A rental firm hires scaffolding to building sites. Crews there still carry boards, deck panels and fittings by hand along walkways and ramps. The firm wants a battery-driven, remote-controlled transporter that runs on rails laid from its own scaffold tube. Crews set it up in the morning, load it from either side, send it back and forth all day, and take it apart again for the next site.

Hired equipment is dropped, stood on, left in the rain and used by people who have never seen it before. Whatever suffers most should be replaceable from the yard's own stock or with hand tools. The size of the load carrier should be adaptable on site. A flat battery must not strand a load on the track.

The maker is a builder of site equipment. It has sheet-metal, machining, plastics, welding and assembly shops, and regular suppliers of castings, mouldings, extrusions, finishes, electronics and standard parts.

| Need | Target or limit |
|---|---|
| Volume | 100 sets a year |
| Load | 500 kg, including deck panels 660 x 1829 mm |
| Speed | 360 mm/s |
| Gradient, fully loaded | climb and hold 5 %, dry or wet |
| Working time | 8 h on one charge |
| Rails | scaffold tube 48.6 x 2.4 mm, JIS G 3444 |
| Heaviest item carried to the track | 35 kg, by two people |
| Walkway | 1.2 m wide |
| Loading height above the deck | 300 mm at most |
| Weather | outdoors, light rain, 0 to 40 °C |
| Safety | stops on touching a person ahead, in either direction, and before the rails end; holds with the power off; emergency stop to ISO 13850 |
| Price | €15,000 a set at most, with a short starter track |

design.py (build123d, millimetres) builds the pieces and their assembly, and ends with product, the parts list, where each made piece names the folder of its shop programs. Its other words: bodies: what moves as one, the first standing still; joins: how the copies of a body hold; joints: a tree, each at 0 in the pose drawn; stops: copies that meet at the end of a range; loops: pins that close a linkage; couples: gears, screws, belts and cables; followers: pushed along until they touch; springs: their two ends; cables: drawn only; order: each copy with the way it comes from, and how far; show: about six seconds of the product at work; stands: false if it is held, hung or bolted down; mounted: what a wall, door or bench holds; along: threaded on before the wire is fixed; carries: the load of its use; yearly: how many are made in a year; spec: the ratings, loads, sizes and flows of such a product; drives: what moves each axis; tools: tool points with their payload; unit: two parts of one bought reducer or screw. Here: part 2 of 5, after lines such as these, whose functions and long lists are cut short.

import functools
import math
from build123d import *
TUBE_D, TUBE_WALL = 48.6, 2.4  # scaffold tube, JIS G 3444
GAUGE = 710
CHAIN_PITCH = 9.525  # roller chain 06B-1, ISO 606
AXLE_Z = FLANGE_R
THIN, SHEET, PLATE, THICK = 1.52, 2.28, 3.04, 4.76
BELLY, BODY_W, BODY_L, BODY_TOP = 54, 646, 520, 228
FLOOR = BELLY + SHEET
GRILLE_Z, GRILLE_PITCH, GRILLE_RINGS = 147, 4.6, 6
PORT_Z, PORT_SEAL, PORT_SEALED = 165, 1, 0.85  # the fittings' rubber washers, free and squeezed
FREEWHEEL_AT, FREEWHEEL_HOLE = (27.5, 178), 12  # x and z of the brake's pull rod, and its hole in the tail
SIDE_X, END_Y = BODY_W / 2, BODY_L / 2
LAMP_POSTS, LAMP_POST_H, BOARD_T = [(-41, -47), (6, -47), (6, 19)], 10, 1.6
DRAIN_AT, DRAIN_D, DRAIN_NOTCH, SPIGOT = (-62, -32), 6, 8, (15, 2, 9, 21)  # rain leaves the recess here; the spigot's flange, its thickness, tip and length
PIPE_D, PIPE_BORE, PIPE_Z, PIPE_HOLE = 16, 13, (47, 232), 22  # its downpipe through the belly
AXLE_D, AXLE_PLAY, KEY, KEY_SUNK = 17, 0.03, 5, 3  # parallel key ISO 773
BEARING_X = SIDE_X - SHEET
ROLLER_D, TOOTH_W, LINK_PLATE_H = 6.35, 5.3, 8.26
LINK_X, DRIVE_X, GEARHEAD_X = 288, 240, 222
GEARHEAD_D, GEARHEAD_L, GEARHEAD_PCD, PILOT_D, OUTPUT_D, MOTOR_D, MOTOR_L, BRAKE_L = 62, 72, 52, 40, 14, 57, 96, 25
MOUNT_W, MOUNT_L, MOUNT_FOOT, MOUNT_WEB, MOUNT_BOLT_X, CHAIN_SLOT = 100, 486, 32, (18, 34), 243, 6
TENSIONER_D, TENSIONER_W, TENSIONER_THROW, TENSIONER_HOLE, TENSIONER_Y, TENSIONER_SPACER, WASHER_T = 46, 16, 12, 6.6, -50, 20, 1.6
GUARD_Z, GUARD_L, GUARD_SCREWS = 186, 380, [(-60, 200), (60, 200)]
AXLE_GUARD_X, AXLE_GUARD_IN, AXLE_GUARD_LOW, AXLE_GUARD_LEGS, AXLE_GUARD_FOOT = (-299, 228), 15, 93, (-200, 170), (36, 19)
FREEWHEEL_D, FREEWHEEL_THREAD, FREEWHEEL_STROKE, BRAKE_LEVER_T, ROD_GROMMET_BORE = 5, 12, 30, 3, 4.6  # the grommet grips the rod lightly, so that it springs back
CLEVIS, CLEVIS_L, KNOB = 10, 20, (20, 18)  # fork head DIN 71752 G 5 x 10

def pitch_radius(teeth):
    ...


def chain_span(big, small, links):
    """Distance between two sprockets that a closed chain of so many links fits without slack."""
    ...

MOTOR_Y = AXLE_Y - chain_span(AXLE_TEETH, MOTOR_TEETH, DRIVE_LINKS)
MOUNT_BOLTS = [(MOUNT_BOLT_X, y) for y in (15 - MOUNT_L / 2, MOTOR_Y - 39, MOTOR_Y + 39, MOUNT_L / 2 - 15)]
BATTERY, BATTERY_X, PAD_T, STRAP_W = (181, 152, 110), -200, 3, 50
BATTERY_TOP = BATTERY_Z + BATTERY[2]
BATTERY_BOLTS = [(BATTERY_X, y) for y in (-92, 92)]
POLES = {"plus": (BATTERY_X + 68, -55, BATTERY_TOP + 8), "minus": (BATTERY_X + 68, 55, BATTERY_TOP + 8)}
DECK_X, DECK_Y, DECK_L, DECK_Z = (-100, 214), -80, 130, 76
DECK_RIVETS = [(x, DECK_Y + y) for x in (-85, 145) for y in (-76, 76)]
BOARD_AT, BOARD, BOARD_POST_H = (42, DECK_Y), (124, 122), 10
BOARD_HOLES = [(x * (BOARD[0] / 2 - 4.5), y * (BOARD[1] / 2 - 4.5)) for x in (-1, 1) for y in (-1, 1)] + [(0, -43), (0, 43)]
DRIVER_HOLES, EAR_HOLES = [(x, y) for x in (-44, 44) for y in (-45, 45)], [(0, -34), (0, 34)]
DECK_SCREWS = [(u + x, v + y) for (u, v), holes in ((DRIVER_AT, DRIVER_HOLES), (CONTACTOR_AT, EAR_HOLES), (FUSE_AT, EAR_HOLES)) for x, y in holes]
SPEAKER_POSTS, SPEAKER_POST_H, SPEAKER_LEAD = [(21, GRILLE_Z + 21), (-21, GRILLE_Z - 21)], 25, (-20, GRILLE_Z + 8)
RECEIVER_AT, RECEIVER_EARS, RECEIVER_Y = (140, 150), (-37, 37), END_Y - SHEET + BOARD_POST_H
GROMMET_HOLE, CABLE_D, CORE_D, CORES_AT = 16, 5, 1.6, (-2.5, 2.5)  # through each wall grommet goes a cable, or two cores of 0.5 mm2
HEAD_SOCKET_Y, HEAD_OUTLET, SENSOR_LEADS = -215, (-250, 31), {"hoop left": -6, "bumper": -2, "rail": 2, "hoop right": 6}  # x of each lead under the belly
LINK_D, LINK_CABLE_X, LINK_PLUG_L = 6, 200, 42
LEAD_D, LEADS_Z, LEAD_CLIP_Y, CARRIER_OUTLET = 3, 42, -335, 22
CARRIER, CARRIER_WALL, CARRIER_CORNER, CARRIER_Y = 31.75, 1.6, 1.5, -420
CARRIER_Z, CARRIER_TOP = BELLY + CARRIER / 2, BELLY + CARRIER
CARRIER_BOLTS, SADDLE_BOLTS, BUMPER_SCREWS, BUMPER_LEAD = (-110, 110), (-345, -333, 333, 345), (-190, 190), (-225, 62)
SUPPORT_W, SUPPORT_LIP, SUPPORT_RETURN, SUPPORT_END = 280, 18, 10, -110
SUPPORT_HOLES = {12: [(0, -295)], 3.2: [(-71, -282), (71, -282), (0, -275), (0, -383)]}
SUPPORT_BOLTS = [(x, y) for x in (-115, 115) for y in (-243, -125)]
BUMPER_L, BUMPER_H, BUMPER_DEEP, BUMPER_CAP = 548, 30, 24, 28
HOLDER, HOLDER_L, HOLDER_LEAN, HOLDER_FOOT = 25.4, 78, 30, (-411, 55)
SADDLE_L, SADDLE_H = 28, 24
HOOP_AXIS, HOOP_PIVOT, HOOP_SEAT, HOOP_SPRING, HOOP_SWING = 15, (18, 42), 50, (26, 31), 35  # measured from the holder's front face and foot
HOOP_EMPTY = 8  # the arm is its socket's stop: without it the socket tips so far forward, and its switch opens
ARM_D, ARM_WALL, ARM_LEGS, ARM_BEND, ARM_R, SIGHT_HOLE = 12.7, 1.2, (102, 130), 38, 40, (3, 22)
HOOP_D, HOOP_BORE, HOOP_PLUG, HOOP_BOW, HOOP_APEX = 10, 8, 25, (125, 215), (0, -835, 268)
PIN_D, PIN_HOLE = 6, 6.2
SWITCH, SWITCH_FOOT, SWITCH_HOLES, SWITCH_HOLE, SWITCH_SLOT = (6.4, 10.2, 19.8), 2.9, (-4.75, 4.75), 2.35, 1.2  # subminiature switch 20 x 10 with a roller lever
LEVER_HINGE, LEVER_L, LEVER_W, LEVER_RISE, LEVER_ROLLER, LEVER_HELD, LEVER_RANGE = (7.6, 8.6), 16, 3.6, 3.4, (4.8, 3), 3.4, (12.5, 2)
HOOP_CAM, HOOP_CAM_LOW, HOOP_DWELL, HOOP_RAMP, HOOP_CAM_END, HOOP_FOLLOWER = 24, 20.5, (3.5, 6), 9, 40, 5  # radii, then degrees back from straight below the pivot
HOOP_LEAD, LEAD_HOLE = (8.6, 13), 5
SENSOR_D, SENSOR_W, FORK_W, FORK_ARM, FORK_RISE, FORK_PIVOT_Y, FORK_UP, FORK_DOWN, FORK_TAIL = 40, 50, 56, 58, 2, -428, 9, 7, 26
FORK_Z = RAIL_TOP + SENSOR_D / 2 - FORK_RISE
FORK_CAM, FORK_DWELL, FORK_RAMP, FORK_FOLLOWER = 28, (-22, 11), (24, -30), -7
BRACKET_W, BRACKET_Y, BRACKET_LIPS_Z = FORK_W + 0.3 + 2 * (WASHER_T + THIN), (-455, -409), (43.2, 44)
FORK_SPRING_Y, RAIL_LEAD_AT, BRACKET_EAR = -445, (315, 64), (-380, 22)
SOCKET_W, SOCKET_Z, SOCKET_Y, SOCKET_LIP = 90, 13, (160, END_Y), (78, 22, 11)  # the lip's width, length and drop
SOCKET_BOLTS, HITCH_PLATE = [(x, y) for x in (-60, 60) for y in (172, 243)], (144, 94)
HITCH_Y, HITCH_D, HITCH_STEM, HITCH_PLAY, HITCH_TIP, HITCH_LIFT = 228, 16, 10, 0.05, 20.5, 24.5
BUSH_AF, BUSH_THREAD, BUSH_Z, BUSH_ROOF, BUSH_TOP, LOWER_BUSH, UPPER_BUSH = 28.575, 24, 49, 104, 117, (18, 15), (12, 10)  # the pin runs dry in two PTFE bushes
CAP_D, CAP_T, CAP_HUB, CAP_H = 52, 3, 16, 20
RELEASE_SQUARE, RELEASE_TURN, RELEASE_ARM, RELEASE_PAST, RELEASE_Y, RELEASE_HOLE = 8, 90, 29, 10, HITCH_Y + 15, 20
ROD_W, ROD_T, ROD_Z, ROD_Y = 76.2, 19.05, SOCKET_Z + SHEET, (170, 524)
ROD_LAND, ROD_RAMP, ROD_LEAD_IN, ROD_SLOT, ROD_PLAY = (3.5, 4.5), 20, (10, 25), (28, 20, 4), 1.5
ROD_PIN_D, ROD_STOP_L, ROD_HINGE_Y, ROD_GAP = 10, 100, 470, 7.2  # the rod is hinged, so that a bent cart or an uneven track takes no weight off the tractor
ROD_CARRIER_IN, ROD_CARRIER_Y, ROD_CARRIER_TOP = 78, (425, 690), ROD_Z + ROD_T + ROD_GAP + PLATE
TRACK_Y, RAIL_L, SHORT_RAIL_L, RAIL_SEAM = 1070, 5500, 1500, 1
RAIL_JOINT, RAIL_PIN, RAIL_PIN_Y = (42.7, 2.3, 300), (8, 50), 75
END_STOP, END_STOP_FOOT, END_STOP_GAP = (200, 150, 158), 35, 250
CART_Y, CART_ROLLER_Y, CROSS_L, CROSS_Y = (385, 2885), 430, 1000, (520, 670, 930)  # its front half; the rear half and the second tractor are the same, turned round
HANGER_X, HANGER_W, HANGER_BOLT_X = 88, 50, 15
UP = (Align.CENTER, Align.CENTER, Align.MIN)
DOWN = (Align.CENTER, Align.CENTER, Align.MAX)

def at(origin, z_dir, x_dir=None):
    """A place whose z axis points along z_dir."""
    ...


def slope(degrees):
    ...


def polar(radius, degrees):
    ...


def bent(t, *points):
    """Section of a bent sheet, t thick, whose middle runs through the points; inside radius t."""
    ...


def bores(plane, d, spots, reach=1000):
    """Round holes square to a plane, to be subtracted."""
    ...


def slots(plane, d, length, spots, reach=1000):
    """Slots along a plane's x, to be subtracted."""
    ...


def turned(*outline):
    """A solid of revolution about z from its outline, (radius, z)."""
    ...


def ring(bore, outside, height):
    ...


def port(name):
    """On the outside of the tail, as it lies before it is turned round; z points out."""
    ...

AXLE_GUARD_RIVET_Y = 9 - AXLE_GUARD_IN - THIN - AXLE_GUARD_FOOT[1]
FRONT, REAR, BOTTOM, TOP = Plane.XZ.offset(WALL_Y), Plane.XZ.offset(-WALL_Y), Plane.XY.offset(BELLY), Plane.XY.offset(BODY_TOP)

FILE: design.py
# ======== drive


def chain_pins(big, small, links):
    """The pins of a chain round a sprocket at the origin and one on +x, clockwise from the top of the first."""
    span, r1, r2 = chain_span(big, small, links), pitch_radius(big), pitch_radius(small)
    lean = math.asin((r1 - r2) / span)
    run, wrap, pins = span * math.cos(lean) / CHAIN_PITCH, small * (0.5 - lean / math.pi), []
    for s in range(links):
        if s < run:
            pins.append(Vector(math.sin(lean), math.cos(lean)) * r1 + Vector(math.cos(lean), -math.sin(lean)) * s * CHAIN_PITCH)
        elif s < run + wrap:
            pins.append(Vector(span, 0) + Vector(0, r2).rotate(Axis.Z, -math.degrees(lean) - (s - run) * 360 / small))
        elif s < 2 * run + wrap:
            pins.append(Vector(span + r2 * math.sin(lean), -r2 * math.cos(lean)) - Vector(math.cos(lean), math.sin(lean)) * (s - run - wrap) * CHAIN_PITCH)
        else:
            pins.append(Vector(0, -r1).rotate(Axis.Z, math.degrees(lean) - (s - 2 * run - wrap) * 360 / big))
    return pins


def make_chain(big, small, links):
    pins = chain_pins(big, small, links)
    places = [Location((p + q) / 2, math.degrees(math.atan2(q.Y - p.Y, q.X - p.X))) for p, q in zip(pins, pins[1:] + pins[:1])]
    with BuildPart() as chain:
        with BuildSketch():
            with Locations(*pins):
                Circle(ROLLER_D / 2 - 0.1)
        extrude(amount=2.86)
        for z, thick, height, plates in ((2.86, 1.4, LINK_PLATE_H, places[::2]), (4.26, 1.2, LINK_PLATE_H - 1, places[1::2])):  # inner and outer plates
            with BuildSketch(Plane.XY.offset(z)):
                with Locations(*plates):
                    SlotCenterToCenter(CHAIN_PITCH, height)
            extrude(amount=thick)
        mirror(about=Plane.XY)
    return chain.part


SET_SCREW_Z = 14


def make_sprocket(teeth, bore, hub, turn=0):
    """Finished bored; the hub points along z, keyway and set screw lie on +x, and the teeth are turned by turn."""
    pitch = pitch_radius(teeth)
    with BuildPart() as sprocket:
        add(turned((bore / 2, -TOOTH_W / 2), (pitch - 2, -TOOTH_W / 2), (pitch + 2, -1.4), (pitch + 2, 1.4), (pitch - 2, TOOTH_W / 2), (hub / 2, TOOTH_W / 2), (hub / 2, 22.35), (bore / 2, 22.35)))
        with BuildSketch(mode=Mode.PRIVATE) as gap:
            with BuildLine():
                ThreePointArc((-1.3, 2.95), (-3.22, 0), (-1.3, -2.95))
                Polyline((-1.3, -2.95), (2.6, -4.8), (2.6, 4.8), (-1.3, 2.95))
            make_face()
        with BuildSketch():
            with PolarLocations(pitch, teeth, turn):
                add(gap.sketch)
        extrude(amount=TOOTH_W / 2, both=True, mode=Mode.SUBTRACT)
        Box(bore / 2 + 2.3, KEY, 60, align=(Align.MIN, Align.CENTER, Align.CENTER), mode=Mode.SUBTRACT)
        with Locations(at((0, 0, SET_SCREW_Z), (1, 0, 0))):
            Cylinder(2.5, hub, align=UP, mode=Mode.SUBTRACT)
    return sprocket.part


GEARHEAD_SCREWS = [(GEARHEAD_PCD / 2 * math.cos(a), GEARHEAD_PCD / 2 * math.sin(a)) for a in map(math.radians, (45, 135, 225, 315))]
MOTOR_END = -GEARHEAD_L - MOTOR_L
MOTOR_LEADS = {"phases": -100, "hall": -150, "brake": MOTOR_END - 16}


def make_gearhead():
    """The gearmotor's parts have z along the output shaft, z = 0 at the gearhead's face, and x up."""
    r = GEARHEAD_D / 2
    with BuildPart() as gearhead:
        add(turned((8.55, 3), (PILOT_D / 2, 3), (PILOT_D / 2, 0), (r - 1, 0), (r, -1), (r, -GEARHEAD_L), (12, -GEARHEAD_L), (12, -64), (26, -64), (26, -16), (8.55, -16)))
        add(bores(Plane.XY, 5, GEARHEAD_SCREWS, 12), mode=Mode.SUBTRACT)
    return gearhead.part


def make_output_shaft():
    with BuildPart() as shaft:
        add(turned((0, -44), (25, -44), (25, -16.05), (8.5, -16.05), (8.5, 4), (OUTPUT_D / 2, 4), (OUTPUT_D / 2, 41.5), (OUTPUT_D / 2 - 0.5, 42), (0, 42)))
        with BuildSketch(Plane.YZ):  # its key
            with Locations((0, 28)):
                SlotOverall(22, KEY, rotation=90)
        extrude(amount=OUTPUT_D / 2 + KEY - KEY_SUNK)
    return shaft.part


def make_motor_stator():
    r = MOTOR_D / 2
    with BuildPart() as stator:
        add(turned((4.05, -GEARHEAD_L), (GEARHEAD_D / 2, -GEARHEAD_L), (GEARHEAD_D / 2, -GEARHEAD_L - 8), (r, -GEARHEAD_L - 8), (r, MOTOR_END), (4.05, MOTOR_END), (4.05, MOTOR_END + 16), (15.5, MOTOR_END + 16),
                   (15.5, -GEARHEAD_L - 16), (4.05, -GEARHEAD_L - 16)))
        with Locations(*[at((r - 3, 0, MOTOR_LEADS[lead]), (1, 0, 0)) for lead in ("phases", "hall")]):
            Cylinder(6, 8, align=UP)
    return stator.part


def make_motor_rotor():
    """With the sun pinion at one end and the brake disc at the other."""
    with BuildPart() as rotor:
        add(turned((0, -44.5), (6, -44.5), (6, -62), (4, -62), (4, -GEARHEAD_L - 16.05), (15, -GEARHEAD_L - 16.05), (15, MOTOR_END + 16.05), (4, MOTOR_END + 16.05), (4, MOTOR_END - 0.1), (17, MOTOR_END - 0.1),
                   (17, MOTOR_END - 4), (4, MOTOR_END - 4), (4, MOTOR_END - 18), (0, MOTOR_END - 18)))
    return rotor.part


def make_brake():
    with BuildPart() as brake:
        add(turned((19, MOTOR_END), (23, MOTOR_END), (23, MOTOR_END - BRAKE_L), (6, MOTOR_END - BRAKE_L), (6, MOTOR_END - 4.1), (19, MOTOR_END - 4.1)))
    return brake.part


BRAKE_BACK, BRAKE_ARM = MOTOR_END - BRAKE_L, FREEWHEEL_AT[1] - AXLE_Z
BRAKE_LEAN = math.degrees(math.atan2(FREEWHEEL_STROKE / 2, BRAKE_ARM))
CLEVIS_Y = MOTOR_Y - FREEWHEEL_STROKE / 2
KNOB_Y = -port("freewheel").position.Y + 1.5
FREEWHEEL_Y = (CLEVIS_Y + CLEVIS_L - 9, KNOB_Y + 10)


def make_brake_lever():
    """Part of the brake; x runs along it. Its ball ramps lift the armature and open the brake's switch while it is pulled; its spring turns it back."""
    with BuildPart() as lever:
        with BuildSketch(Plane.XY.offset(BRAKE_BACK)):
            Circle(20)
            SlotCenterPoint((BRAKE_ARM / 2 + 1, 0), (0, 0), 12)
            with Locations((BRAKE_ARM + 1, 0)):
                SlotCenterToCenter(3, FREEWHEEL_D + 0.2, mode=Mode.SUBTRACT)
        extrude(amount=-BRAKE_LEVER_T)
        with Locations((0, 0, BRAKE_BACK)):
            Cylinder(5.95, 6, align=UP)
    return lever.part


def make_clevis():
    """z = 0 is its pin, which lies along x; the rod screws in from +z."""
    with BuildPart() as clevis:
        with Locations((0, 0, -6)):
            Box(CLEVIS, CLEVIS, CLEVIS + 8.5, align=UP)
        chamfer(clevis.edges().filter_by(Axis.X).group_by(Axis.Z)[0], 2)
        Cylinder(4.5, CLEVIS_L, align=UP)
        Box(CLEVIS / 2, CLEVIS, 2 * CLEVIS, mode=Mode.SUBTRACT)
        Cylinder(FREEWHEEL_D / 2, CLEVIS_L, align=UP, mode=Mode.SUBTRACT)
        add(bores(Plane.YZ, FREEWHEEL_D + 0.1, [(0, 0)]), mode=Mode.SUBTRACT)
    return clevis.part


def make_freewheel_rod():
    """Held out at the tail, it lets the tractor be rolled by hand, with or without power."""
    with BuildPart() as rod:
        Cylinder(FREEWHEEL_D / 2, FREEWHEEL_Y[1] - FREEWHEEL_Y[0], align=UP)
        chamfer(rod.edges().filter_by(GeomType.CIRCLE), 0.5)
    return rod.part


def make_freewheel_knob():
    (d, height), r = KNOB, FREEWHEEL_D / 2
    with BuildPart() as knob:
        add(turned((r, 0), (6, 0), (6, height - 9), (d / 2, height - 6), (d / 2, height), (0, height), (0, 13), (r, 13)))
        fillet(knob.edges().sort_by(Axis.Z)[-1], 3)
    return knob.part


def make_motor_mount():
    """An angle from wall to wall: it takes the chain's pull as a beam, and keeps it out of the thin belly."""
    x, z, top = GEARHEAD_X + PLATE / 2, FLOOR + PLATE / 2, AXLE_Z + 34
    with BuildPart() as mount:
        with BuildSketch(Plane.XZ):
            add(bent(PLATE, (GEARHEAD_X + MOUNT_FOOT, z), (x, z), (x, top)))
        extrude(amount=MOUNT_L / 2, both=True)
        with BuildSketch(Plane.YZ) as outline:
            with BuildLine():
                front, back = [[(way * MOUNT_L / 2, FLOOR), (way * MOUNT_L / 2, FLOOR + MOUNT_WEB[0]), (MOTOR_Y + way * MOUNT_W / 2, FLOOR + MOUNT_WEB[1]), (MOTOR_Y + way * MOUNT_W / 2, top - 22),
                                (MOTOR_Y + way * (MOUNT_W / 2 - 22), top)] for way in (-1, 1)]
                Polyline(*front, *back[::-1], close=True)
            make_face()
            fillet(outline.vertices().group_by(Axis.Y)[2], 10)
        extrude(amount=SIDE_X, mode=Mode.INTERSECT)
        add(bores(Plane.YZ.offset(x), PILOT_D + 0.3, [(MOTOR_Y, AXLE_Z)], 4), mode=Mode.SUBTRACT)
        add(bores(Plane.YZ.offset(x), 5.5, [(MOTOR_Y + u, AXLE_Z + v) for u, v in GEARHEAD_SCREWS], 4), mode=Mode.SUBTRACT)
        add(bores(Plane.XY, 8.7, MOUNT_BOLTS), mode=Mode.SUBTRACT)
    return mount.part


def make_chain_tensioner():
    """An eccentric, drawn at its least reach; turned down onto the link chain it takes up 3.5 mm of wear."""
    with BuildPart() as shoe:
        Cylinder(TENSIONER_D / 2, TENSIONER_W, align=UP)
        chamfer(shoe.edges().filter_by(GeomType.CIRCLE), 1)
        add(bores(Plane.XY, TENSIONER_HOLE, [(TENSIONER_THROW, 0)]), mode=Mode.SUBTRACT)
    return shoe.part


def make_chain_guard():
    x = BEARING_X - THIN / 2
    with BuildPart() as guard:
        with BuildSketch(Plane.XZ):
            add(bent(THIN, (x, GUARD_Z + 22), (x, GUARD_Z), (DRIVE_X - 16, GUARD_Z), (DRIVE_X - 16, GUARD_Z - 36)))
        extrude(amount=GUARD_L / 2, both=True)
        add(bores(Plane.YZ.offset(x), 5.4, GUARD_SCREWS, 4), mode=Mode.SUBTRACT)
    return guard.part


def make_axle_guard():
    """A channel over the axle, y = 0, which keeps every cable off it."""
    y, top, (width, foot) = AXLE_GUARD_IN + THIN / 2, AXLE_Z + AXLE_GUARD_IN + THIN / 2, AXLE_GUARD_FOOT
    with BuildPart() as guard:
        with BuildSketch(Plane.YZ.offset(AXLE_GUARD_X[0])):
            add(bent(THIN, (-y, AXLE_GUARD_LOW), (-y, top), (y, top), (y, AXLE_GUARD_LOW)))
        extrude(amount=AXLE_GUARD_X[1] - AXLE_GUARD_X[0])
        for x in AXLE_GUARD_LEGS:
            with BuildSketch(Plane.YZ.offset(x)):
                add(bent(THIN, (-y, AXLE_Z), (-y, FLOOR + THIN / 2), (-y - THIN / 2 - foot, FLOOR + THIN / 2)))
            extrude(amount=width / 2, both=True)
        add(bores(Plane.XY, 4.2, [(x, AXLE_GUARD_RIVET_Y) for x in AXLE_GUARD_LEGS]), mode=Mode.SUBTRACT)
    return guard.part


# ======== battery and electrics


def make_battery():
    with BuildPart() as battery:
        Box(*BATTERY, align=UP)
        fillet(battery.edges().filter_by(Axis.Z), 6)
        with Locations(*[(x - BATTERY_X, y, BATTERY[2]) for x, y, _ in POLES.values()]):
            Cylinder(8, 4, align=UP)
            Cylinder(4, 8, align=UP)
    return battery.part


def make_battery_tray():
    x, z = BATTERY[0] / 2 + 2 + THIN / 2, THIN / 2
    with BuildPart() as tray:
        with BuildSketch(Plane.XZ):
            add(bent(THIN, (-x, 26), (-x, z), (x, z), (x, 26)))
        extrude(amount=BATTERY_BOLTS[1][1] + 11, both=True)
        add(bores(Plane.XY, 6.6, [(0, y) for _, y in BATTERY_BOLTS]), mode=Mode.SUBTRACT)
    return tray.part


STRAP_Z = BATTERY_TOP + PAD_T - 0.8  # its underside squeezes the upper pad


def make_battery_strap():
    y, foot, low, high = BATTERY[1] / 2 + 0.5 + THIN / 2, BATTERY_BOLTS[1][1] + 11, FLOOR + 1.5 * THIN, STRAP_Z + THIN / 2
    with BuildPart() as strap:
        with BuildSketch(Plane.YZ):
            add(bent(THIN, (-foot, low), (-y, low), (-y, high), (y, high), (y, low), (foot, low)))
        extrude(amount=STRAP_W / 2, both=True)
        add(bores(Plane.XY, 6.6, [(0, y) for _, y in BATTERY_BOLTS]), mode=Mode.SUBTRACT)
    return strap.part


def make_battery_pad():
    with BuildPart() as pad:
        with BuildSketch():
            RectangleRounded(STRAP_W - 4, BATTERY[1] - 10, 4)
        extrude(amount=PAD_T)
    return pad.part


def make_electronics_deck():
    """It keeps the electrics off a wet floor, and is the driver's heat sink."""
    half, low, high = DECK_L / 2, FLOOR + THIN / 2, DECK_Z - THIN / 2
    with BuildPart() as deck:
        with BuildSketch(Plane.YZ.offset(DECK_X[0])):
            add(bent(THIN, *[(DECK_Y + y, z) for y, z in ((-half - 18, low), (-half, low), (-half, high), (half, high), (half, low), (half + 18, low))]))
        extrude(amount=DECK_X[1] - DECK_X[0])
        add(bores(Plane.XY, 4.2, DECK_RIVETS + [(BOARD_AT[0] + x, BOARD_AT[1] + y) for x, y in BOARD_HOLES]), mode=Mode.SUBTRACT)
        add(bores(Plane.XY, 5.4, DECK_SCREWS), mode=Mode.SUBTRACT)
        add(bores(Plane.XY, PIPE_D + 0.4, [DRAIN_AT]), mode=Mode.SUBTRACT)
    return deck.part


def make_controller_board():
    with BuildPart() as board:
        with BuildSketch():
            RectangleRounded(*BOARD, 3)
            with Locations(*BOARD_HOLES):
                Circle(1.6, mode=Mode.SUBTRACT)
        extrude(amount=BOARD_T)
    return board.part


EAR_T = 3
DRIVER_TERMINALS = {"plus": (-27, 48, 40), "minus": (-14, 48, 40), "phases": (6, 48, 40), "hall": (26, 48, 40), "signals": (-20, -48, 40)}
CONTACTOR_TERMINALS = {"in": (0, 14, 46), "out": (0, 0, 46), "coil": (0, -14, 46)}
FUSE_TERMINALS = {"in": (0, -18, 30), "drive": (7, 18, 30), "control": (-7, 18, 30)}


def make_motor_driver():
    with BuildPart() as driver:
        Box(100, 116, EAR_T, align=UP)
        Box(74, 116, 32, align=UP)
        with Locations((0, 0, 32)):
            with GridLocations(8, 0, 8, 1):  # cooling ribs
                Box(2, 66, 5, align=UP)
        with Locations(*DRIVER_TERMINALS.values()):
            Box(11, 12, 8, align=DOWN)
        add(bores(Plane.XY, 4.5, DRIVER_HOLES), mode=Mode.SUBTRACT)
    return driver.part


def eared(width, length, terminals):
    """A moulded case with two screw ears, and terminals on top."""
    with BuildPart() as case:
        with BuildSketch():
            RectangleRounded(14, 80, 5)
        extrude(amount=EAR_T)
        Box(width, length, max(z for _, _, z in terminals.values()) - 6, align=UP)
        with Locations(*terminals.values()):
            Box(9, 8, 6, align=DOWN)
        add(bores(Plane.XY, 4.5, EAR_HOLES), mode=Mode.SUBTRACT)
    return case.part


def make_contactor():
    return eared(30, 42, CONTACTOR_TERMINALS)


def make_fuse_holder():
    return eared(28, 52, FUSE_TERMINALS)


def make_speaker():
    """z = 0 is the back of its frame, and z points at the grille."""
    with BuildPart() as speaker:
        with BuildSketch():
            RectangleRounded(52, 52, 5)
        extrude(amount=2)
        add(turned((0, 0), (24, 0), (13, -9), (13, -17), (0, -17)))
        add(turned((0, -3), (7, -6), (22, 2), (0, 2)), mode=Mode.SUBTRACT)
        with Locations((SPEAKER_LEAD[0], SPEAKER_LEAD[1] - GRILLE_Z, 0)):
            Box(5, 9, 9, align=DOWN)
        add(bores(Plane.XY, 3.4, [(x, z - GRILLE_Z) for x, z in SPEAKER_POSTS]), mode=Mode.SUBTRACT)
    return speaker.part


def make_radio_receiver():
    with BuildPart() as receiver:
        with BuildSketch():
            RectangleRounded(84, 14, 5)
        extrude(amount=EAR_T)
        with BuildSketch():
            RectangleRounded(60, 42, 3)
        extrude(amount=18)
        Cylinder(5, 4, align=DOWN)
        add(bores(Plane.XY, 3.4, [(x, 0) for x in RECEIVER_EARS]), mode=Mode.SUBTRACT)
    return receiver.part


def make_panel_socket(contacts):
    """z = 0 is the back of its flange."""
    with BuildPart() as socket:
        add(turned((0, -15), (6, -15), (6, -9), (8, -9), (8, 0), (9.5, 0), (9.5, 1.5), (8, 1.5), (8, 7), (6.5, 7), (6.5, 4), (0, 4)))
        with PolarLocations(3.8, contacts):
            Cylinder(0.8, 8, mode=Mode.SUBTRACT)
    return socket.part


def make_socket_cap():
    with BuildPart() as cap:
        add(turned((8, 2), (10, 2), (10, 8), (9, 9), (0, 9), (0, 7), (8, 7)))
    return cap.part


def make_link_plug():
    with BuildPart() as plug:
        add(turned((8, 2), (10, 2), (10, 14), (9, 15), (9, LINK_PLUG_L - 8), (5, LINK_PLUG_L), (0, LINK_PLUG_L), (0, 7), (8, 7)))
    return plug.part


HEAD_THREAD = 13


def make_head_socket():
    """Fitted from inside; z = 0 is the face of its flange."""
    with BuildPart() as socket:
        add(turned((0, -12), (6, -12), (6, -2), (10, -2), (10, 0), (8, 0), (8, HEAD_THREAD), (6.5, HEAD_THREAD), (6.5, HEAD_THREAD - 3), (0, HEAD_THREAD - 3)))
        with Locations((0, 0, HEAD_THREAD - 3)):
            with PolarLocations(4, 8):
                Cylinder(0.7, 8, mode=Mode.SUBTRACT)
    return socket.part


def make_head_plug():
    """Angled; z = 0 is the socket's end, and the four leads leave along x."""
    deep = FLOOR + PORT_SEALED - HEAD_THREAD - HEAD_OUTLET[1]
    with BuildPart() as plug:
        add(turned((8, -5), (10, -5), (10, 3), (9, 3), (9, deep + 9), (0, deep + 9), (0, 0), (8, 0)))
        with Locations(at((0, 0, deep), (1, 0, 0))):
            Cylinder(8.5, HEAD_SOCKET_Y - HEAD_OUTLET[0], align=UP)
    return plug.part


def make_main_switch():
    with BuildPart() as switch:
        add(turned((0, -18), (5, -18), (5, -12), (6, -12), (6, 0), (7, 0), (7, 0.7), (6.2, 1.5), (4.6, 1.5), (4.6, -2.6), (0, -2.6)))
        with Locations(*[(0, y, -18) for y in CORES_AT]):
            Box(2.2, 0.5, 5, align=DOWN)
    return switch.part


def make_main_button():
    with BuildPart() as button:
        add(turned((0, -1), (4.5, -1), (4.5, 1.8), (0, 1.8)))
        fillet(button.edges().sort_by(Axis.Z)[-1], 0.25)
    return button.part


RELEASE_BARREL = 14
RELEASE_L = round((port("release").position.Y + RELEASE_Y) / port("release").z_axis.direction.Y + PORT_SEALED - SHEET / 2, 1)  # down to the lever


def make_release_body():
    """Long housing of a quarter-turn latch; z = 0 is the back of its flange."""
    with BuildPart() as body:
        add(turned((5.55, 0.2 - RELEASE_L), (RELEASE_BARREL / 2, 0.2 - RELEASE_L), (RELEASE_BARREL / 2, -12), (8, -12), (8, 0), (11, 0), (11, 2), (10, 3), (5.55, 3)))
    return body.part


def make_release_handle():
    with BuildPart() as handle:
        add(turned((0, -RELEASE_L), (5.5, -RELEASE_L), (5.5, 3.2), (9, 3.2), (7, 26), (0, 26)))
        with BuildSketch(Plane.XY.offset(26)):
            SlotOverall(70, 16, rotation=90)
        extrude(amount=12)
        fillet(handle.faces().sort_by(Axis.Z)[-1].edges(), 4)
        with BuildSketch(Plane.XY.offset(-RELEASE_L)):
            RectangleRounded(RELEASE_SQUARE, RELEASE_SQUARE, 1)
        extrude(amount=0.3 - SHEET)
        with Locations((0, 0, -RELEASE_L)):
            Cylinder(2.5, 20, mode=Mode.SUBTRACT)
    return handle.part


def make_release_lever():
    """It lies under the hitch cap; x is up"""
    with BuildPart() as lever:
        with BuildSketch():
            Circle(8.5)
            SlotCenterPoint(polar(RELEASE_ARM / 2, RELEASE_PAST - RELEASE_TURN), (0, 0), 8)
            Rectangle(RELEASE_SQUARE + 0.15, RELEASE_SQUARE + 0.15, mode=Mode.SUBTRACT)
        extrude(amount=SHEET)
    return lever.part


def make_grommet(hole, wall, bore, spots=(0,), lip=1.5):
    """In a wall that stands on z = 0, with a bore at each x."""
    with BuildPart() as grommet:
        add(turned((0, -lip), (hole / 2 + lip, -lip), (hole / 2 + lip, 0), (hole / 2, 0), (hole / 2, wall), (hole / 2 + lip, wall), (hole / 2 + lip, wall + lip), (0, wall + lip)))
        add(bores(Plane.XY, bore, [(x, 0) for x in spots]), mode=Mode.SUBTRACT)
    return grommet.part


# ======== sensor head


def make_support_plate():
    """Its lips are turned in, which makes them strong enough for a foot on the carrier."""
    x, z, low = SUPPORT_W / 2 - SHEET / 2, BELLY - SHEET / 2, BELLY - SUPPORT_LIP + SHEET / 2
    half = [(x, z), (x, low), (SUPPORT_W / 2 - SUPPORT_RETURN, low)]
    with BuildPart() as plate:
        with BuildSketch(Plane.XZ.offset(-SUPPORT_END)):
            add(bent(SHEET, *[(-u, v) for u, v in half[::-1]], *half))
        extrude(amount=SUPPORT_END - CARRIER_Y + CARRIER / 2)
        for d, spots in (*SUPPORT_HOLES.items(), (6.6, SUPPORT_BOLTS), (5.5, [(x, CARRIER_Y) for x in CARRIER_BOLTS]), (CARRIER_OUTLET, [(0, CARRIER_Y)]), (32, [(0, HEAD_SOCKET_Y)]), (11, DECK_RIVETS[:1])):
            add(bores(BOTTOM, d, spots, 4), mode=Mode.SUBTRACT)
    return plate.part


CARRIER_UNDER, CARRIER_FRONT = Plane((0, 0, -CARRIER / 2), x_dir=(1, 0, 0), z_dir=(0, 0, -1)), Plane.XZ.offset(CARRIER / 2)
CARRIER_BACK, SLEEVE_D = Plane((0, CARRIER / 2, 0), x_dir=(1, 0, 0), z_dir=(0, 1, 0)), 8
CARRIER_HOLES = [  # face, diameter, depth and places
    (CARRIER_UNDER, 5.5, CARRIER + 2, [(x, 0) for x in CARRIER_BOLTS]), (CARRIER_UNDER, 4.5, CARRIER + 2, [(x, 0) for x in SADDLE_BOLTS]), (CARRIER_UNDER, CARRIER_OUTLET, 4, [(0, 0)]),
    (CARRIER_UNDER, SLEEVE_D + 0.2, 4, [(x, 0) for x in CARRIER_BOLTS + SADDLE_BOLTS]), (CARRIER_BACK, SLEEVE_D + 0.2, 4, [(x, 0) for x in BUMPER_SCREWS]),
    (CARRIER_FRONT, 4.5, 4, [(x, 0) for x in BUMPER_SCREWS]), (CARRIER_FRONT, 6, 4, [(BUMPER_LEAD[0], BUMPER_LEAD[1] - CARRIER_Z)]),
    (CARRIER_BACK, LEAD_HOLE, 4, [(RAIL_LEAD_AT[0], CARRIER_Z - RAIL_LEAD_AT[1])])]


def make_carrier_bar():
    """About its own middle; the sensors' cables run inside."""
    with BuildPart() as bar:
        with BuildSketch(Plane.YZ):
            RectangleRounded(CARRIER, CARRIER, CARRIER_CORNER)
            Rectangle(CARRIER - 2 * CARRIER_WALL, CARRIER - 2 * CARRIER_WALL, mode=Mode.SUBTRACT)
        extrude(amount=GAUGE / 2, both=True)
        for face, d, depth, spots in CARRIER_HOLES:
            add(bores(face, d, spots, depth), mode=Mode.SUBTRACT)
    return bar.part


SLEEVE_BORE, SLEEVE_L = 5.3, CARRIER - CARRIER_WALL


def make_carrier_sleeve():
    return ring(SLEEVE_BORE, SLEEVE_D, SLEEVE_L)


PLUG_T, PLUG_X = 3, GAUGE / 2 - 3.3


def make_carrier_plug():
    """Pushed into the carrier's end; a hoop switch's lead pierces it"""
    hoop_lead = (holder_place(1) * Pos(0, *HOOP_LEAD)).position
    with BuildPart() as plug:
        with BuildSketch():
            RectangleRounded(*[CARRIER - 2 * CARRIER_WALL + 0.6] * 2, 0.8)
            with Locations((hoop_lead.Y - CARRIER_Y, hoop_lead.Z - CARRIER_Z)):
                Circle(LEAD_D / 2, mode=Mode.SUBTRACT)
        extrude(amount=PLUG_T / 2, both=True)
    return plug.part


def make_lead_clip():
    """z = 0 is its adhesive face"""
    deep = BELLY - SHEET - LEADS_Z
    with BuildPart() as clip:
        Box(28, 19, 1.5, align=DOWN)
        Box(20, 8, deep + 3, align=DOWN)
        with Locations((0, 0, -deep - LEAD_D / 2)):
            Box(16, 10, deep - 3, align=UP, mode=Mode.SUBTRACT)
    return clip.part


def make_bumper_rail():
    """The safety edge's parts have y = 0 on the carrier's front face."""
    with BuildPart() as rail:
        Box(BUMPER_L - 2 * BUMPER_CAP, 11, BUMPER_H, align=(Align.CENTER, Align.MAX, Align.CENTER))
        with Locations((0, -9, 0)):
            Box(BUMPER_L, 4, BUMPER_H - 3, align=(Align.CENTER, Align.MAX, Align.CENTER), mode=Mode.SUBTRACT)
        add(bores(Plane.XZ, 4, [(x, 0) for x in BUMPER_SCREWS]), mode=Mode.SUBTRACT)
    return rail.part


def make_bumper_strip():
    with BuildPart() as strip:
        with BuildSketch(Plane.YZ) as section:
            with Locations((-9, 0)):
                Rectangle(BUMPER_DEEP - 10, BUMPER_H - 3, align=(Align.MAX, Align.CENTER))
            fillet(section.vertices().group_by(Axis.X)[0], 6)
            with Locations((-16, 0)):
                SlotOverall(BUMPER_H - 9, 7, rotation=90, mode=Mode.SUBTRACT)
        extrude(amount=BUMPER_L / 2 - BUMPER_CAP, both=True)
    return strip.part


def make_bumper_cap():
    with BuildPart() as cap:
        Box(BUMPER_CAP, BUMPER_DEEP, BUMPER_H + 1, align=(Align.CENTER, Align.MAX, Align.CENTER))
        fillet(cap.edges().filter_by(Axis.X).group_by(Axis.Y)[0], 7)
    return cap.part


def holder_place(side):
    """z runs up the holder, y back from its front face."""
    return Pos(side * (GAUGE + HOLDER) / 2, *HOLDER_FOOT) * Rot(HOLDER_LEAN, 0, 0)


LEVER_AT = Location(LEVER_HINGE, LEVER_HELD)
FOLLOWER = (LEVER_AT * Pos(LEVER_RISE, -LEVER_L)).position  # the middle of a switch's roller, from its holes


def on_hoop_cam(radius, back):
    return Vector(HOOP_PIVOT) + polar(radius, back - 90)


HOOP_SWITCH = tuple(on_hoop_cam(HOOP_CAM + LEVER_ROLLER[0] / 2, HOOP_FOLLOWER) - FOLLOWER.rotate(Axis.Z, 90))[:2]


def make_hoop_holder():
    """The hoop's arm rests against the lip at its top."""
    x, top = HOLDER / 2 - THIN / 2, HOLDER_L + 2.5 * THIN
    with BuildPart() as holder:
        with BuildSketch():
            add(bent(THIN, (-x, HOLDER), (-x, THIN / 2), (x, THIN / 2), (x, HOLDER)))
        extrude(amount=HOLDER_L)
        with BuildSketch(Plane.YZ):
            add(bent(THIN, (THIN / 2, HOOP_SEAT), (THIN / 2, top), (HOOP_AXIS - ARM_D / 2, top)))
        extrude(amount=HOLDER / 2 - 4 * THIN, both=True)
        add(bores(Plane.YZ, PIN_HOLE, [HOOP_PIVOT]), mode=Mode.SUBTRACT)
        add(slots(Plane.ZY, SWITCH_HOLE, SWITCH_SLOT, [(HOOP_SWITCH[1], HOOP_SWITCH[0] + y) for y in SWITCH_HOLES]), mode=Mode.SUBTRACT)
        add(bores(Plane.YZ, LEAD_HOLE, [HOOP_LEAD]), mode=Mode.SUBTRACT)
        add(bores(Plane.XZ, 4.2, [(0, HOOP_SPRING[1])]), mode=Mode.SUBTRACT)
    return holder.part

def make_holder_saddle():
    """x = 0 is the carrier's end, where the holder is welded on."""
    y = CARRIER / 2 - THIN / 2
    with BuildPart() as saddle:
        with BuildSketch(Plane.YZ):
            add(bent(THIN, (-y, SADDLE_H), (-y, THIN / 2), (y, THIN / 2), (y, SADDLE_H)))
        extrude(amount=-SADDLE_L)
        chamfer(saddle.edges().filter_by(Axis.Y).group_by(Axis.Z)[-1].group_by(Axis.X)[0], SADDLE_H - 9)
        add(bores(Plane.XY, 4.5, [(x - GAUGE / 2, 0) for x in SADDLE_BOLTS[2:]]), mode=Mode.SUBTRACT)
    return saddle.part


LOCK_Z, LOCK_D, LOCK_L, LOCK_HOLE = HOLDER_L - 10, 4, 10, 4.2  # a thumb screw goes through each arm's wall, and holds it against pulling and twisting
SOCKET_BACK, SPRING_SLOT, INSERT = 28, 8, (5, 6)
HOOP_CAM_START = HOOP_SWING - math.degrees(math.asin((HOOP_PIVOT[0] - THIN) / HOOP_CAM_LOW))  # this corner meets the holder at the end of the swing


def make_hoop_socket():
    """It rocks in the holder. Its cam lets the switch open 5 degrees to either side of its rest, and it gives way by 30 more while the train stops"""
    y, z = HOOP_PIVOT
    arc = lambda radius, start, end: [on_hoop_cam(radius, back) for back in (start, (start + end) / 2, end)]
    front, dwell, low = arc(HOOP_CAM_LOW, HOOP_CAM_START, HOOP_DWELL[0] - HOOP_RAMP), arc(HOOP_CAM, *HOOP_DWELL), arc(HOOP_CAM_LOW, HOOP_DWELL[1] + HOOP_RAMP, HOOP_CAM_END)
    face = lambda height: (y - (y - THIN) / math.cos(math.radians(HOOP_EMPTY)) + (height - z) * slope(HOOP_EMPTY), height)  # it meets the holder when there is no arm
    with BuildPart() as socket:
        with BuildSketch(Plane.YZ):
            with BuildLine():
                Polyline(low[-1], (low[-1].X, z - 6), (SOCKET_BACK, HOOP_SEAT), (SOCKET_BACK, HOLDER_L), face(HOLDER_L), face(z + 4), (y - 16, z - 3), (y - 13.4, z - 9.4), front[0])
                for part in (front, dwell, low):
                    ThreePointArc(*part)
                Line(front[-1], dwell[0])
                Line(dwell[-1], low[0])
            make_face()
        extrude(amount=HOLDER / 2 - 2 * THIN, both=True)  # clear of the holder's bends
        add(bores(Plane.YZ, 2 * PIN_D, [HOOP_PIVOT], HOLDER / 2 - THIN - 0.45))  # bosses that guide it sideways
        Box(SPRING_SLOT, HOOP_SPRING[0], HOOP_SPRING[1] + 5, align=(Align.CENTER, Align.MIN, Align.MIN), mode=Mode.SUBTRACT)
        add(bores(Plane.XZ.offset(-HOOP_SPRING[0]), 4.5, [(0, HOOP_SPRING[1])], 3))  # spigot for the spring
        add(bores(Plane.YZ, PIN_HOLE, [HOOP_PIVOT]), mode=Mode.SUBTRACT)
        with Locations((0, HOOP_AXIS, HOLDER_L)):
            CounterSinkHole(ARM_D / 2 + 0.15, ARM_D / 2 + 0.95, HOLDER_L - HOOP_SEAT, 90)
        add(bores(Plane.XZ.offset(-SOCKET_BACK), INSERT[0], [(0, LOCK_Z)], SOCKET_BACK - HOOP_AXIS), mode=Mode.SUBTRACT)
    return socket.part


def make_socket_insert():
    d, length = INSERT
    return turned((LOCK_D / 2, 0), (d / 2, 0), (d / 2, -length), (LOCK_D / 2, -length))


def make_thumb_screw():
    """DIN 653; its knurl is left off"""
    return turned(*shank(LOCK_D, LOCK_L), (7.6, 0), (8, 0.4), (8, 3.1), (7.6, 3.5), (0, 3.5))


ARM_WAY = Vector(0, -math.sin(math.radians(ARM_BEND)), math.cos(math.radians(ARM_BEND)))
ARM_END, ARM_CHAMFER = Vector(0, 0, ARM_LEGS[0]) + ARM_WAY * ARM_LEGS[1], 0.6


def make_hoop_arm():
    with BuildPart() as arm:
        with BuildLine():
            FilletPolyline((0, 0, 0), (0, 0, ARM_LEGS[0]), ARM_END, radius=ARM_R)
        with BuildSketch():
            Circle(ARM_D / 2)
            Circle(ARM_D / 2 - ARM_WALL, mode=Mode.SUBTRACT)
        sweep()
        chamfer([end.outer_wire().edge() for end in arm.faces().filter_by(GeomType.PLANE)], ARM_CHAMFER)
        add(bores(Plane.XZ.offset(-ARM_D / 2), LOCK_HOLE, [(0, LOCK_Z - HOOP_SEAT)], ARM_D / 2), mode=Mode.SUBTRACT)
        add(bores(Plane(ARM_END - ARM_WAY * SIGHT_HOLE[1], z_dir=(1, 0, 0)), SIGHT_HOLE[0], [(0, 0)]), mode=Mode.SUBTRACT)  # the hoop shows here when it is home
    return arm.part


def arm_place(side):
    return holder_place(side) * Pos(0, HOOP_AXIS, HOOP_SEAT)


HOOP_WAY = ARM_WAY.rotate(Axis.X, HOLDER_LEAN)


def make_hoop():
    """A length of soft nylon tube, sprung into a bow, which twists each arm with 0.6 N m; the arms are crimped on its ends."""
    root, apex = (arm_place(1) * Pos(ARM_END)).position, Vector(HOOP_APEX)
    with BuildPart() as hoop:
        with BuildLine():
            Line(root - HOOP_WAY * HOOP_PLUG, root + HOOP_WAY)
            Bezier(root + HOOP_WAY, root + HOOP_WAY * HOOP_BOW[0], apex + (HOOP_BOW[1], 0, 0), apex)
            mirror(about=Plane.YZ)
        with BuildSketch(Plane(root - HOOP_WAY * HOOP_PLUG, z_dir=HOOP_WAY)):
            Circle(HOOP_D / 2)
            Circle(HOOP_BORE / 2, mode=Mode.SUBTRACT)
        sweep()
    return hoop.part


def make_switch_body():
    """Sealed, with a moulded lead; the origin is between its holes, and y points to the lever, whose tip lies at -z."""
    with BuildPart() as body:
        with Locations((0, -SWITCH_FOOT, 0)):
            Box(*SWITCH, align=(Align.CENTER, Align.MIN, Align.CENTER))
        add(bores(Plane.YZ, SWITCH_HOLE, [(0, z) for z in SWITCH_HOLES]), mode=Mode.SUBTRACT)
        add(bores(Plane.YZ, 1.3, [LEVER_HINGE], LEVER_W / 2 + 0.1), mode=Mode.SUBTRACT)
    return body.part


def make_switch_lever():
    with BuildPart() as lever:
        with BuildSketch(Plane.YZ):
            with Locations(LEVER_AT):
                Circle(0.6)
                Rectangle(0.3, LEVER_L, align=(Align.CENTER, Align.MAX))
                with Locations((0, -LEVER_L)):
                    Rectangle(LEVER_RISE, 2, align=(Align.MIN, Align.MIN))
        extrude(amount=LEVER_W / 2, both=True)
        add(bores(Plane.YZ, LEVER_ROLLER[0], [FOLLOWER], LEVER_ROLLER[1] / 2))
    return lever.part


SWITCH_THREAD = 2


def make_nut_plate(hole=SWITCH_THREAD):
    """It takes both screws of a switch, so that one key sets it from outside"""
    with BuildPart() as plate:
        with BuildSketch():
            SlotOverall(15, 5)
        extrude(amount=SHEET)
        if hole:
            add(bores(Plane.XY, hole, [(x, 0) for x in SWITCH_HOLES]), mode=Mode.SUBTRACT)
    return plate.part


PINS = {"Hoop pin": (PIN_D, 26), "Fork pin": (PIN_D, 63), "Roller pin": (PIN_D, 56.5), "Rod pin": (ROD_PIN_D, 85), "Clevis pin": (FREEWHEEL_D, CLEVIS + 0.5)}  # diameter, and grip between head and clip
E_CLIPS = {5: (4, 9, 0.7), 6: (4, 9, 0.7), 10: (8, 16, 1)}  # DIN 6799 for each diameter: groove, outside, thickness


def make_pin(d, grip):
    """A headed hinge pin for an E-clip."""
    groove, _, thick = E_CLIPS[d]
    with BuildPart() as pin:
        Cylinder(0.75 * d, d / 3, align=UP)
        Cylinder(d / 2, grip + 0.4 * d, align=DOWN)
        chamfer([pin.edges().sort_by(Axis.Z)[k] for k in (0, -1)], 0.4)
        with Locations((0, 0, -grip - thick - 0.05)):
            add(ring(groove, d, thick + 0.05), mode=Mode.SUBTRACT)
    return pin.part


RAIL_SWITCH = tuple(Vector(FORK_PIVOT_Y, FORK_Z) + polar(FORK_CAM + LEVER_ROLLER[0] / 2, FORK_FOLLOWER) + (FOLLOWER.X, -FOLLOWER.Y))[:2]
RAIL_SWITCH_PLACE = at((GAUGE / 2 + BRACKET_W / 2 - THIN - SWITCH[0] / 2, *RAIL_SWITCH), (0, 0, 1), (-1, 0, 0))


def make_sensor_bracket():
    """x = 0 is over the rail. Its two lips stop the fork, and an ear on the outer cheek carries the switch."""
    x, z, front, back = BRACKET_W / 2 - THIN / 2, BELLY - THIN / 2, BRACKET_Y[0] + THIN / 2, BRACKET_Y[1] - THIN / 2
    with BuildPart() as bracket:
        with BuildSketch(Plane.XZ.offset(-BRACKET_Y[0] - 3 * THIN)):
            add(bent(THIN, (-x, FORK_Z - 8), (-x, z), (x, z), (x, FORK_Z - 8)))
        extrude(amount=BRACKET_Y[0] - BRACKET_Y[1] + 6 * THIN)
        chamfer(bracket.edges().filter_by(Axis.X).group_by(Axis.Z)[0].group_by(Axis.Y)[0], 12)
        with BuildSketch(Plane.YZ.offset(x)):
            with Locations((BRACKET_EAR[0], FORK_Z - 8)):
                RectangleRounded(BRACKET_EAR[0] - FORK_PIVOT_Y, BRACKET_EAR[1], 3, align=(Align.MAX, Align.MIN))
        extrude(amount=THIN / 2, both=True)
        with BuildSketch(Plane.YZ):
            add(bent(THIN, (front, BRACKET_LIPS_Z[0]), (front, z), (back, z), (back, BRACKET_LIPS_Z[1])))
        extrude(amount=BRACKET_W / 2 - 4 * THIN, both=True)
        add(bores(Plane.YZ, PIN_HOLE, [(FORK_PIVOT_Y, FORK_Z)]), mode=Mode.SUBTRACT)
        add(slots(Plane.YZ.offset(x), SWITCH_HOLE, SWITCH_SLOT, [(RAIL_SWITCH[0], RAIL_SWITCH[1] + z) for z in SWITCH_HOLES], 3), mode=Mode.SUBTRACT)
        for d, spots in ((4.5, [(u - GAUGE / 2, CARRIER_Y) for u in SADDLE_BOLTS[2:]]), (4.2, [(0, FORK_SPRING_Y)])):
            add(bores(Plane.XY, d, spots), mode=Mode.SUBTRACT)
    return bracket.part


def make_sensor_fork():
    """About its pivot; its flanges end in the switch's cam."""
    x, z, web = FORK_W / 2 - THIN / 2, FORK_UP - THIN / 2, SENSOR_D / 2 + 5 - FORK_ARM
    start, end, foot = *[polar(FORK_CAM, angle) for angle in FORK_DWELL], polar(*FORK_RAMP)
    with BuildPart() as fork:
        with BuildSketch(Plane.XZ.offset(-FORK_TAIL)):
            add(bent(THIN, (-x, 0), (-x, z), (x, z), (x, 0)))
        extrude(amount=FORK_TAIL - web)
        for side in (-1, 1):
            with BuildSketch(Plane.YZ.offset(side * x)):
                with BuildLine():
                    ThreePointArc(start, (FORK_CAM, 0), end)
                    Polyline(end, (web, end.Y), (web, -FORK_DOWN), (FORK_DOWN, -FORK_DOWN), foot, start)
                make_face()
                SlotCenterPoint(((web - FORK_ARM) / 2, (FORK_RISE - 1) / 2), (-FORK_ARM, FORK_RISE), 12)
            extrude(amount=THIN / 2, both=True)
        add(bores(Plane.YZ, PIN_HOLE, [(0, 0), (-FORK_ARM, FORK_RISE)]), mode=Mode.SUBTRACT)
        add(bores(Plane.XY, 4.2, [(0, FORK_SPRING_Y - FORK_PIVOT_Y)]), mode=Mode.SUBTRACT)
    return fork.part


def mirrored(*half):
    """The whole outline of a piece that is symmetric about z = 0, from its upper half."""
    return [*half, *[(r, -z) for r, z in half[::-1]]]


SENSOR_ROLLER = mirrored((PIN_HOLE / 2, FORK_W / 2 - THIN - 0.3), (6, FORK_W / 2 - THIN - 0.3), (6, SENSOR_W / 2), (SENSOR_D / 2 - 1, SENSOR_W / 2), (SENSOR_D / 2, SENSOR_W / 2 - 1))


def make_sensor_roller():
    return turned(*SENSOR_ROLLER)


# ======== hitch


def make_hitch_socket():
    """The rod rides on its floor, and its lip picks up a rod that hangs low."""
    x, high, low, (width, length, drop) = SOCKET_W / 2 - SHEET / 2, BELLY - SHEET / 2, SOCKET_Z + SHEET / 2, SOCKET_LIP
    with BuildPart() as socket:
        with BuildSketch(Plane.XZ.offset(-SOCKET_Y[1])):
            add(bent(SHEET, (-x - 27, high), (-x, high), (-x, low), (x, low), (x, high), (x + 27, high)))
        extrude(amount=SOCKET_Y[1] - SOCKET_Y[0])
        with BuildSketch(Plane.YZ):
            add(bent(SHEET, (HITCH_Y, low), (SOCKET_Y[1] + 2 * SHEET, low), (SOCKET_Y[1] + 2 * SHEET + length, low - drop)))
        extrude(amount=width / 2, both=True)
        add(bores(Plane.XY, 6.6, SOCKET_BOLTS), mode=Mode.SUBTRACT)
    return socket.part


def make_hitch_plate():
    """It spreads the pin's moment over the belly, and ties the bush to the socket"""
    with BuildPart() as plate:
        with BuildSketch():
            with Locations((0, SOCKET_Y[0])):
                RectangleRounded(*HITCH_PLATE, 6, align=(Align.CENTER, Align.MIN))
            for d, spots in ((8.7, SOCKET_BOLTS), (BUSH_THREAD + 0.4, [(0, HITCH_Y)])):
                with Locations(*spots):
                    Circle(d / 2, mode=Mode.SUBTRACT)
        extrude(amount=THICK)
    return plate.part


BUSH_THREAD_Z, BUSH_NECK, BUSH_ROOM = (BELLY + 3, 75), 21.5, 17
BUSH_OUTSIDE = [(BUSH_NECK / 2 - 0.5, BUSH_TOP), (BUSH_NECK / 2, BUSH_TOP - 0.5), (BUSH_NECK / 2, BUSH_THREAD_Z[1] + 1.25), (BUSH_THREAD / 2, BUSH_THREAD_Z[1]), (BUSH_THREAD / 2, BUSH_THREAD_Z[0]),
                (BUSH_THREAD / 2 - 1.1, BUSH_THREAD_Z[0]), (BUSH_THREAD / 2 - 1.1, BELLY), (BUSH_AF, BELLY)]
LOWER_SEAT, UPPER_SEAT = [[(d / 2 + 0.5, end), (d / 2, end + 0.5 * way), (d / 2, end + length * way), (room / 2, end + length * way)]
                          for (d, length), end, way, room in ((LOWER_BUSH, BUSH_Z, 1, BUSH_ROOM), (UPPER_BUSH, BUSH_TOP, -1, HITCH_STEM + 0.5))]


def make_hitch_bush():
    """A spanner holds its head under the belly while the nut is tightened"""
    with BuildPart() as bush:
        with BuildSketch(Plane.XY.offset(BUSH_Z)):
            RegularPolygon(BUSH_AF / 2, 6, major_radius=False)
        extrude(amount=BUSH_TOP - BUSH_Z)
        add(turned(*BUSH_OUTSIDE, (BUSH_AF, BUSH_Z), *LOWER_SEAT, (BUSH_ROOM / 2, BUSH_ROOF), (UPPER_SEAT[-1][0], BUSH_ROOF), *UPPER_SEAT[::-1]), mode=Mode.INTERSECT)
    return bush.part


HITCH_NOSE, HITCH_SHOULDER, HITCH_STEP, CLIP_Z = 3, 65, 12.5, BUSH_TOP + CAP_H
PIN_R, STEM_R, STEM_TOP = (HITCH_D - HITCH_PLAY) / 2, (HITCH_STEM - HITCH_PLAY) / 2, CLIP_Z + 4
HITCH_PIN = [(STEM_R - 0.5, STEM_TOP), (STEM_R, STEM_TOP - 0.5), (STEM_R, BUSH_ROOF - HITCH_LIFT), (HITCH_STEP / 2, BUSH_ROOF - HITCH_LIFT), (HITCH_STEP / 2, HITCH_SHOULDER), (PIN_R, HITCH_SHOULDER)]


def make_hitch_pin():
    """The rod's ramp lifts it, and it drops into the rod's slot; its step ends the lift"""
    groove, _, thick = E_CLIPS[HITCH_STEM]
    with BuildPart() as pin:
        add(turned((0, STEM_TOP), *HITCH_PIN, (PIN_R, HITCH_TIP), (0, HITCH_TIP)))
        fillet(pin.edges().filter_by(GeomType.CIRCLE).sort_by(Axis.Z)[0], HITCH_NOSE)
        with Locations((0, 0, CLIP_Z)):
            add(ring(groove, HITCH_STEM, thick + 0.05), mode=Mode.SUBTRACT)
    return pin.part


CAP_BORE = HITCH_STEM + 0.2
HITCH_CAP = [(CAP_HUB / 2, BUSH_TOP), (CAP_HUB / 2, CLIP_Z - CAP_T), (CAP_D / 2, CLIP_Z - CAP_T), (CAP_D / 2, CLIP_Z)]


def make_hitch_cap():
    """The pin hangs on it, and the release lever lifts it by its flange"""
    return turned((CAP_BORE / 2, BUSH_TOP), *HITCH_CAP, (CAP_BORE / 2, CLIP_Z))


ROD_BOLTS = [(x, y) for y in CROSS_Y[:2] for x in (-HANGER_BOLT_X, HANGER_BOLT_X)]
ROD_SLOT_Y, ROD_STOP_Y = HITCH_Y - HITCH_D / 2 - ROD_PLAY + ROD_SLOT[1] / 2, SOCKET_Y[1] + ROD_PLAY + ROD_PIN_D / 2
ROD_HOLES = {ROD_PIN_D: ROD_STOP_Y, ROD_PIN_D + 0.2: ROD_HINGE_Y}  # across it


def rod_slot():
    """Wider than the pin by more than the rod can stray in the socket."""
    with BuildSketch(mode=Mode.PRIVATE) as slot:
        with Locations((0, ROD_SLOT_Y)):
            RectangleRounded(*ROD_SLOT)
    return slot.sketch


def make_coupling_rod():
    """z = 0 is its underside. Its cross pin meets the socket's mouth just after the hitch pin has dropped."""
    tip, tail = ROD_Y
    with BuildPart() as rod:
        with BuildSketch(Plane.YZ):
            with BuildLine():
                Polyline((tip, ROD_LAND[1]), (tip, ROD_LAND[0]), (tip + ROD_LAND[0], 0), (tail, 0), (tail, ROD_T), (tip + (ROD_T - ROD_LAND[1]) / slope(ROD_RAMP), ROD_T), close=True)
            make_face()
        extrude(amount=ROD_W / 2, both=True)
        with BuildSketch():
            add(rod_slot())
            for side in (-1, 1):
                Polygon(*[(side * (ROD_W / 2 - x), tip + y) for x, y in ((ROD_LEAD_IN[0], 0), (0, 0), (0, ROD_LEAD_IN[1]))[::side]], align=None)
        extrude(amount=ROD_T, mode=Mode.SUBTRACT)
        for d, y in ROD_HOLES.items():
            add(bores(Plane.YZ, d, [(y, ROD_T / 2)]), mode=Mode.SUBTRACT)
    return rod.part


def make_rod_carrier():
    """The rod hinges between its cheeks; uncoupled, the rod's tail rests against two bolt heads"""
    x, z = ROD_CARRIER_IN / 2 + PLATE / 2, ROD_CARRIER_TOP - PLATE / 2
    with BuildPart() as carrier:
        with BuildSketch(Plane.XZ.offset(-ROD_CARRIER_Y[1])):
            add(bent(PLATE, (-x, SOCKET_Z), (-x, z), (x, z), (x, SOCKET_Z)))
        extrude(amount=ROD_CARRIER_Y[1] - ROD_CARRIER_Y[0])
        chamfer(carrier.edges().filter_by(Axis.X).group_by(Axis.Z)[0], 10)
        add(bores(Plane.YZ, ROD_PIN_D + 0.2, [(ROD_HINGE_Y, ROD_Z + ROD_T / 2)]), mode=Mode.SUBTRACT)
        add(bores(Plane.XY, 9, ROD_BOLTS), mode=Mode.SUBTRACT)
    return carrier.part


# ======== cart and track


def make_tube(length, pins=(), d=TUBE_D, wall=TUBE_WALL):
    """Along y from 0, with a cross hole for each of its pins."""
    with BuildPart() as tube:
        with BuildSketch(Plane.ZX):
            Circle(d / 2)
            Circle(d / 2 - wall, mode=Mode.SUBTRACT)
        extrude(amount=length)
        for y in pins:
            add(bores(Plane.YZ, RAIL_PIN[0], [(y, 0)]), mode=Mode.SUBTRACT)
    return tube.part


def make_rail(length):
    return make_tube(length, (RAIL_PIN_Y, length - RAIL_PIN_Y))


def make_rail_joint():
    """Inside two rails, so that the wheels meet only their seam."""
    d, wall, length = RAIL_JOINT
    return make_tube(length, [length / 2 + side * (RAIL_PIN_Y + RAIL_SEAM / 2) for side in (-1, 1)], d, wall)


END_STOP_BOLTS = [(side * (END_STOP[0] + END_STOP_FOOT) / 2, -y) for side in (-1, 1) for y in (35, END_STOP[1] - 20)]
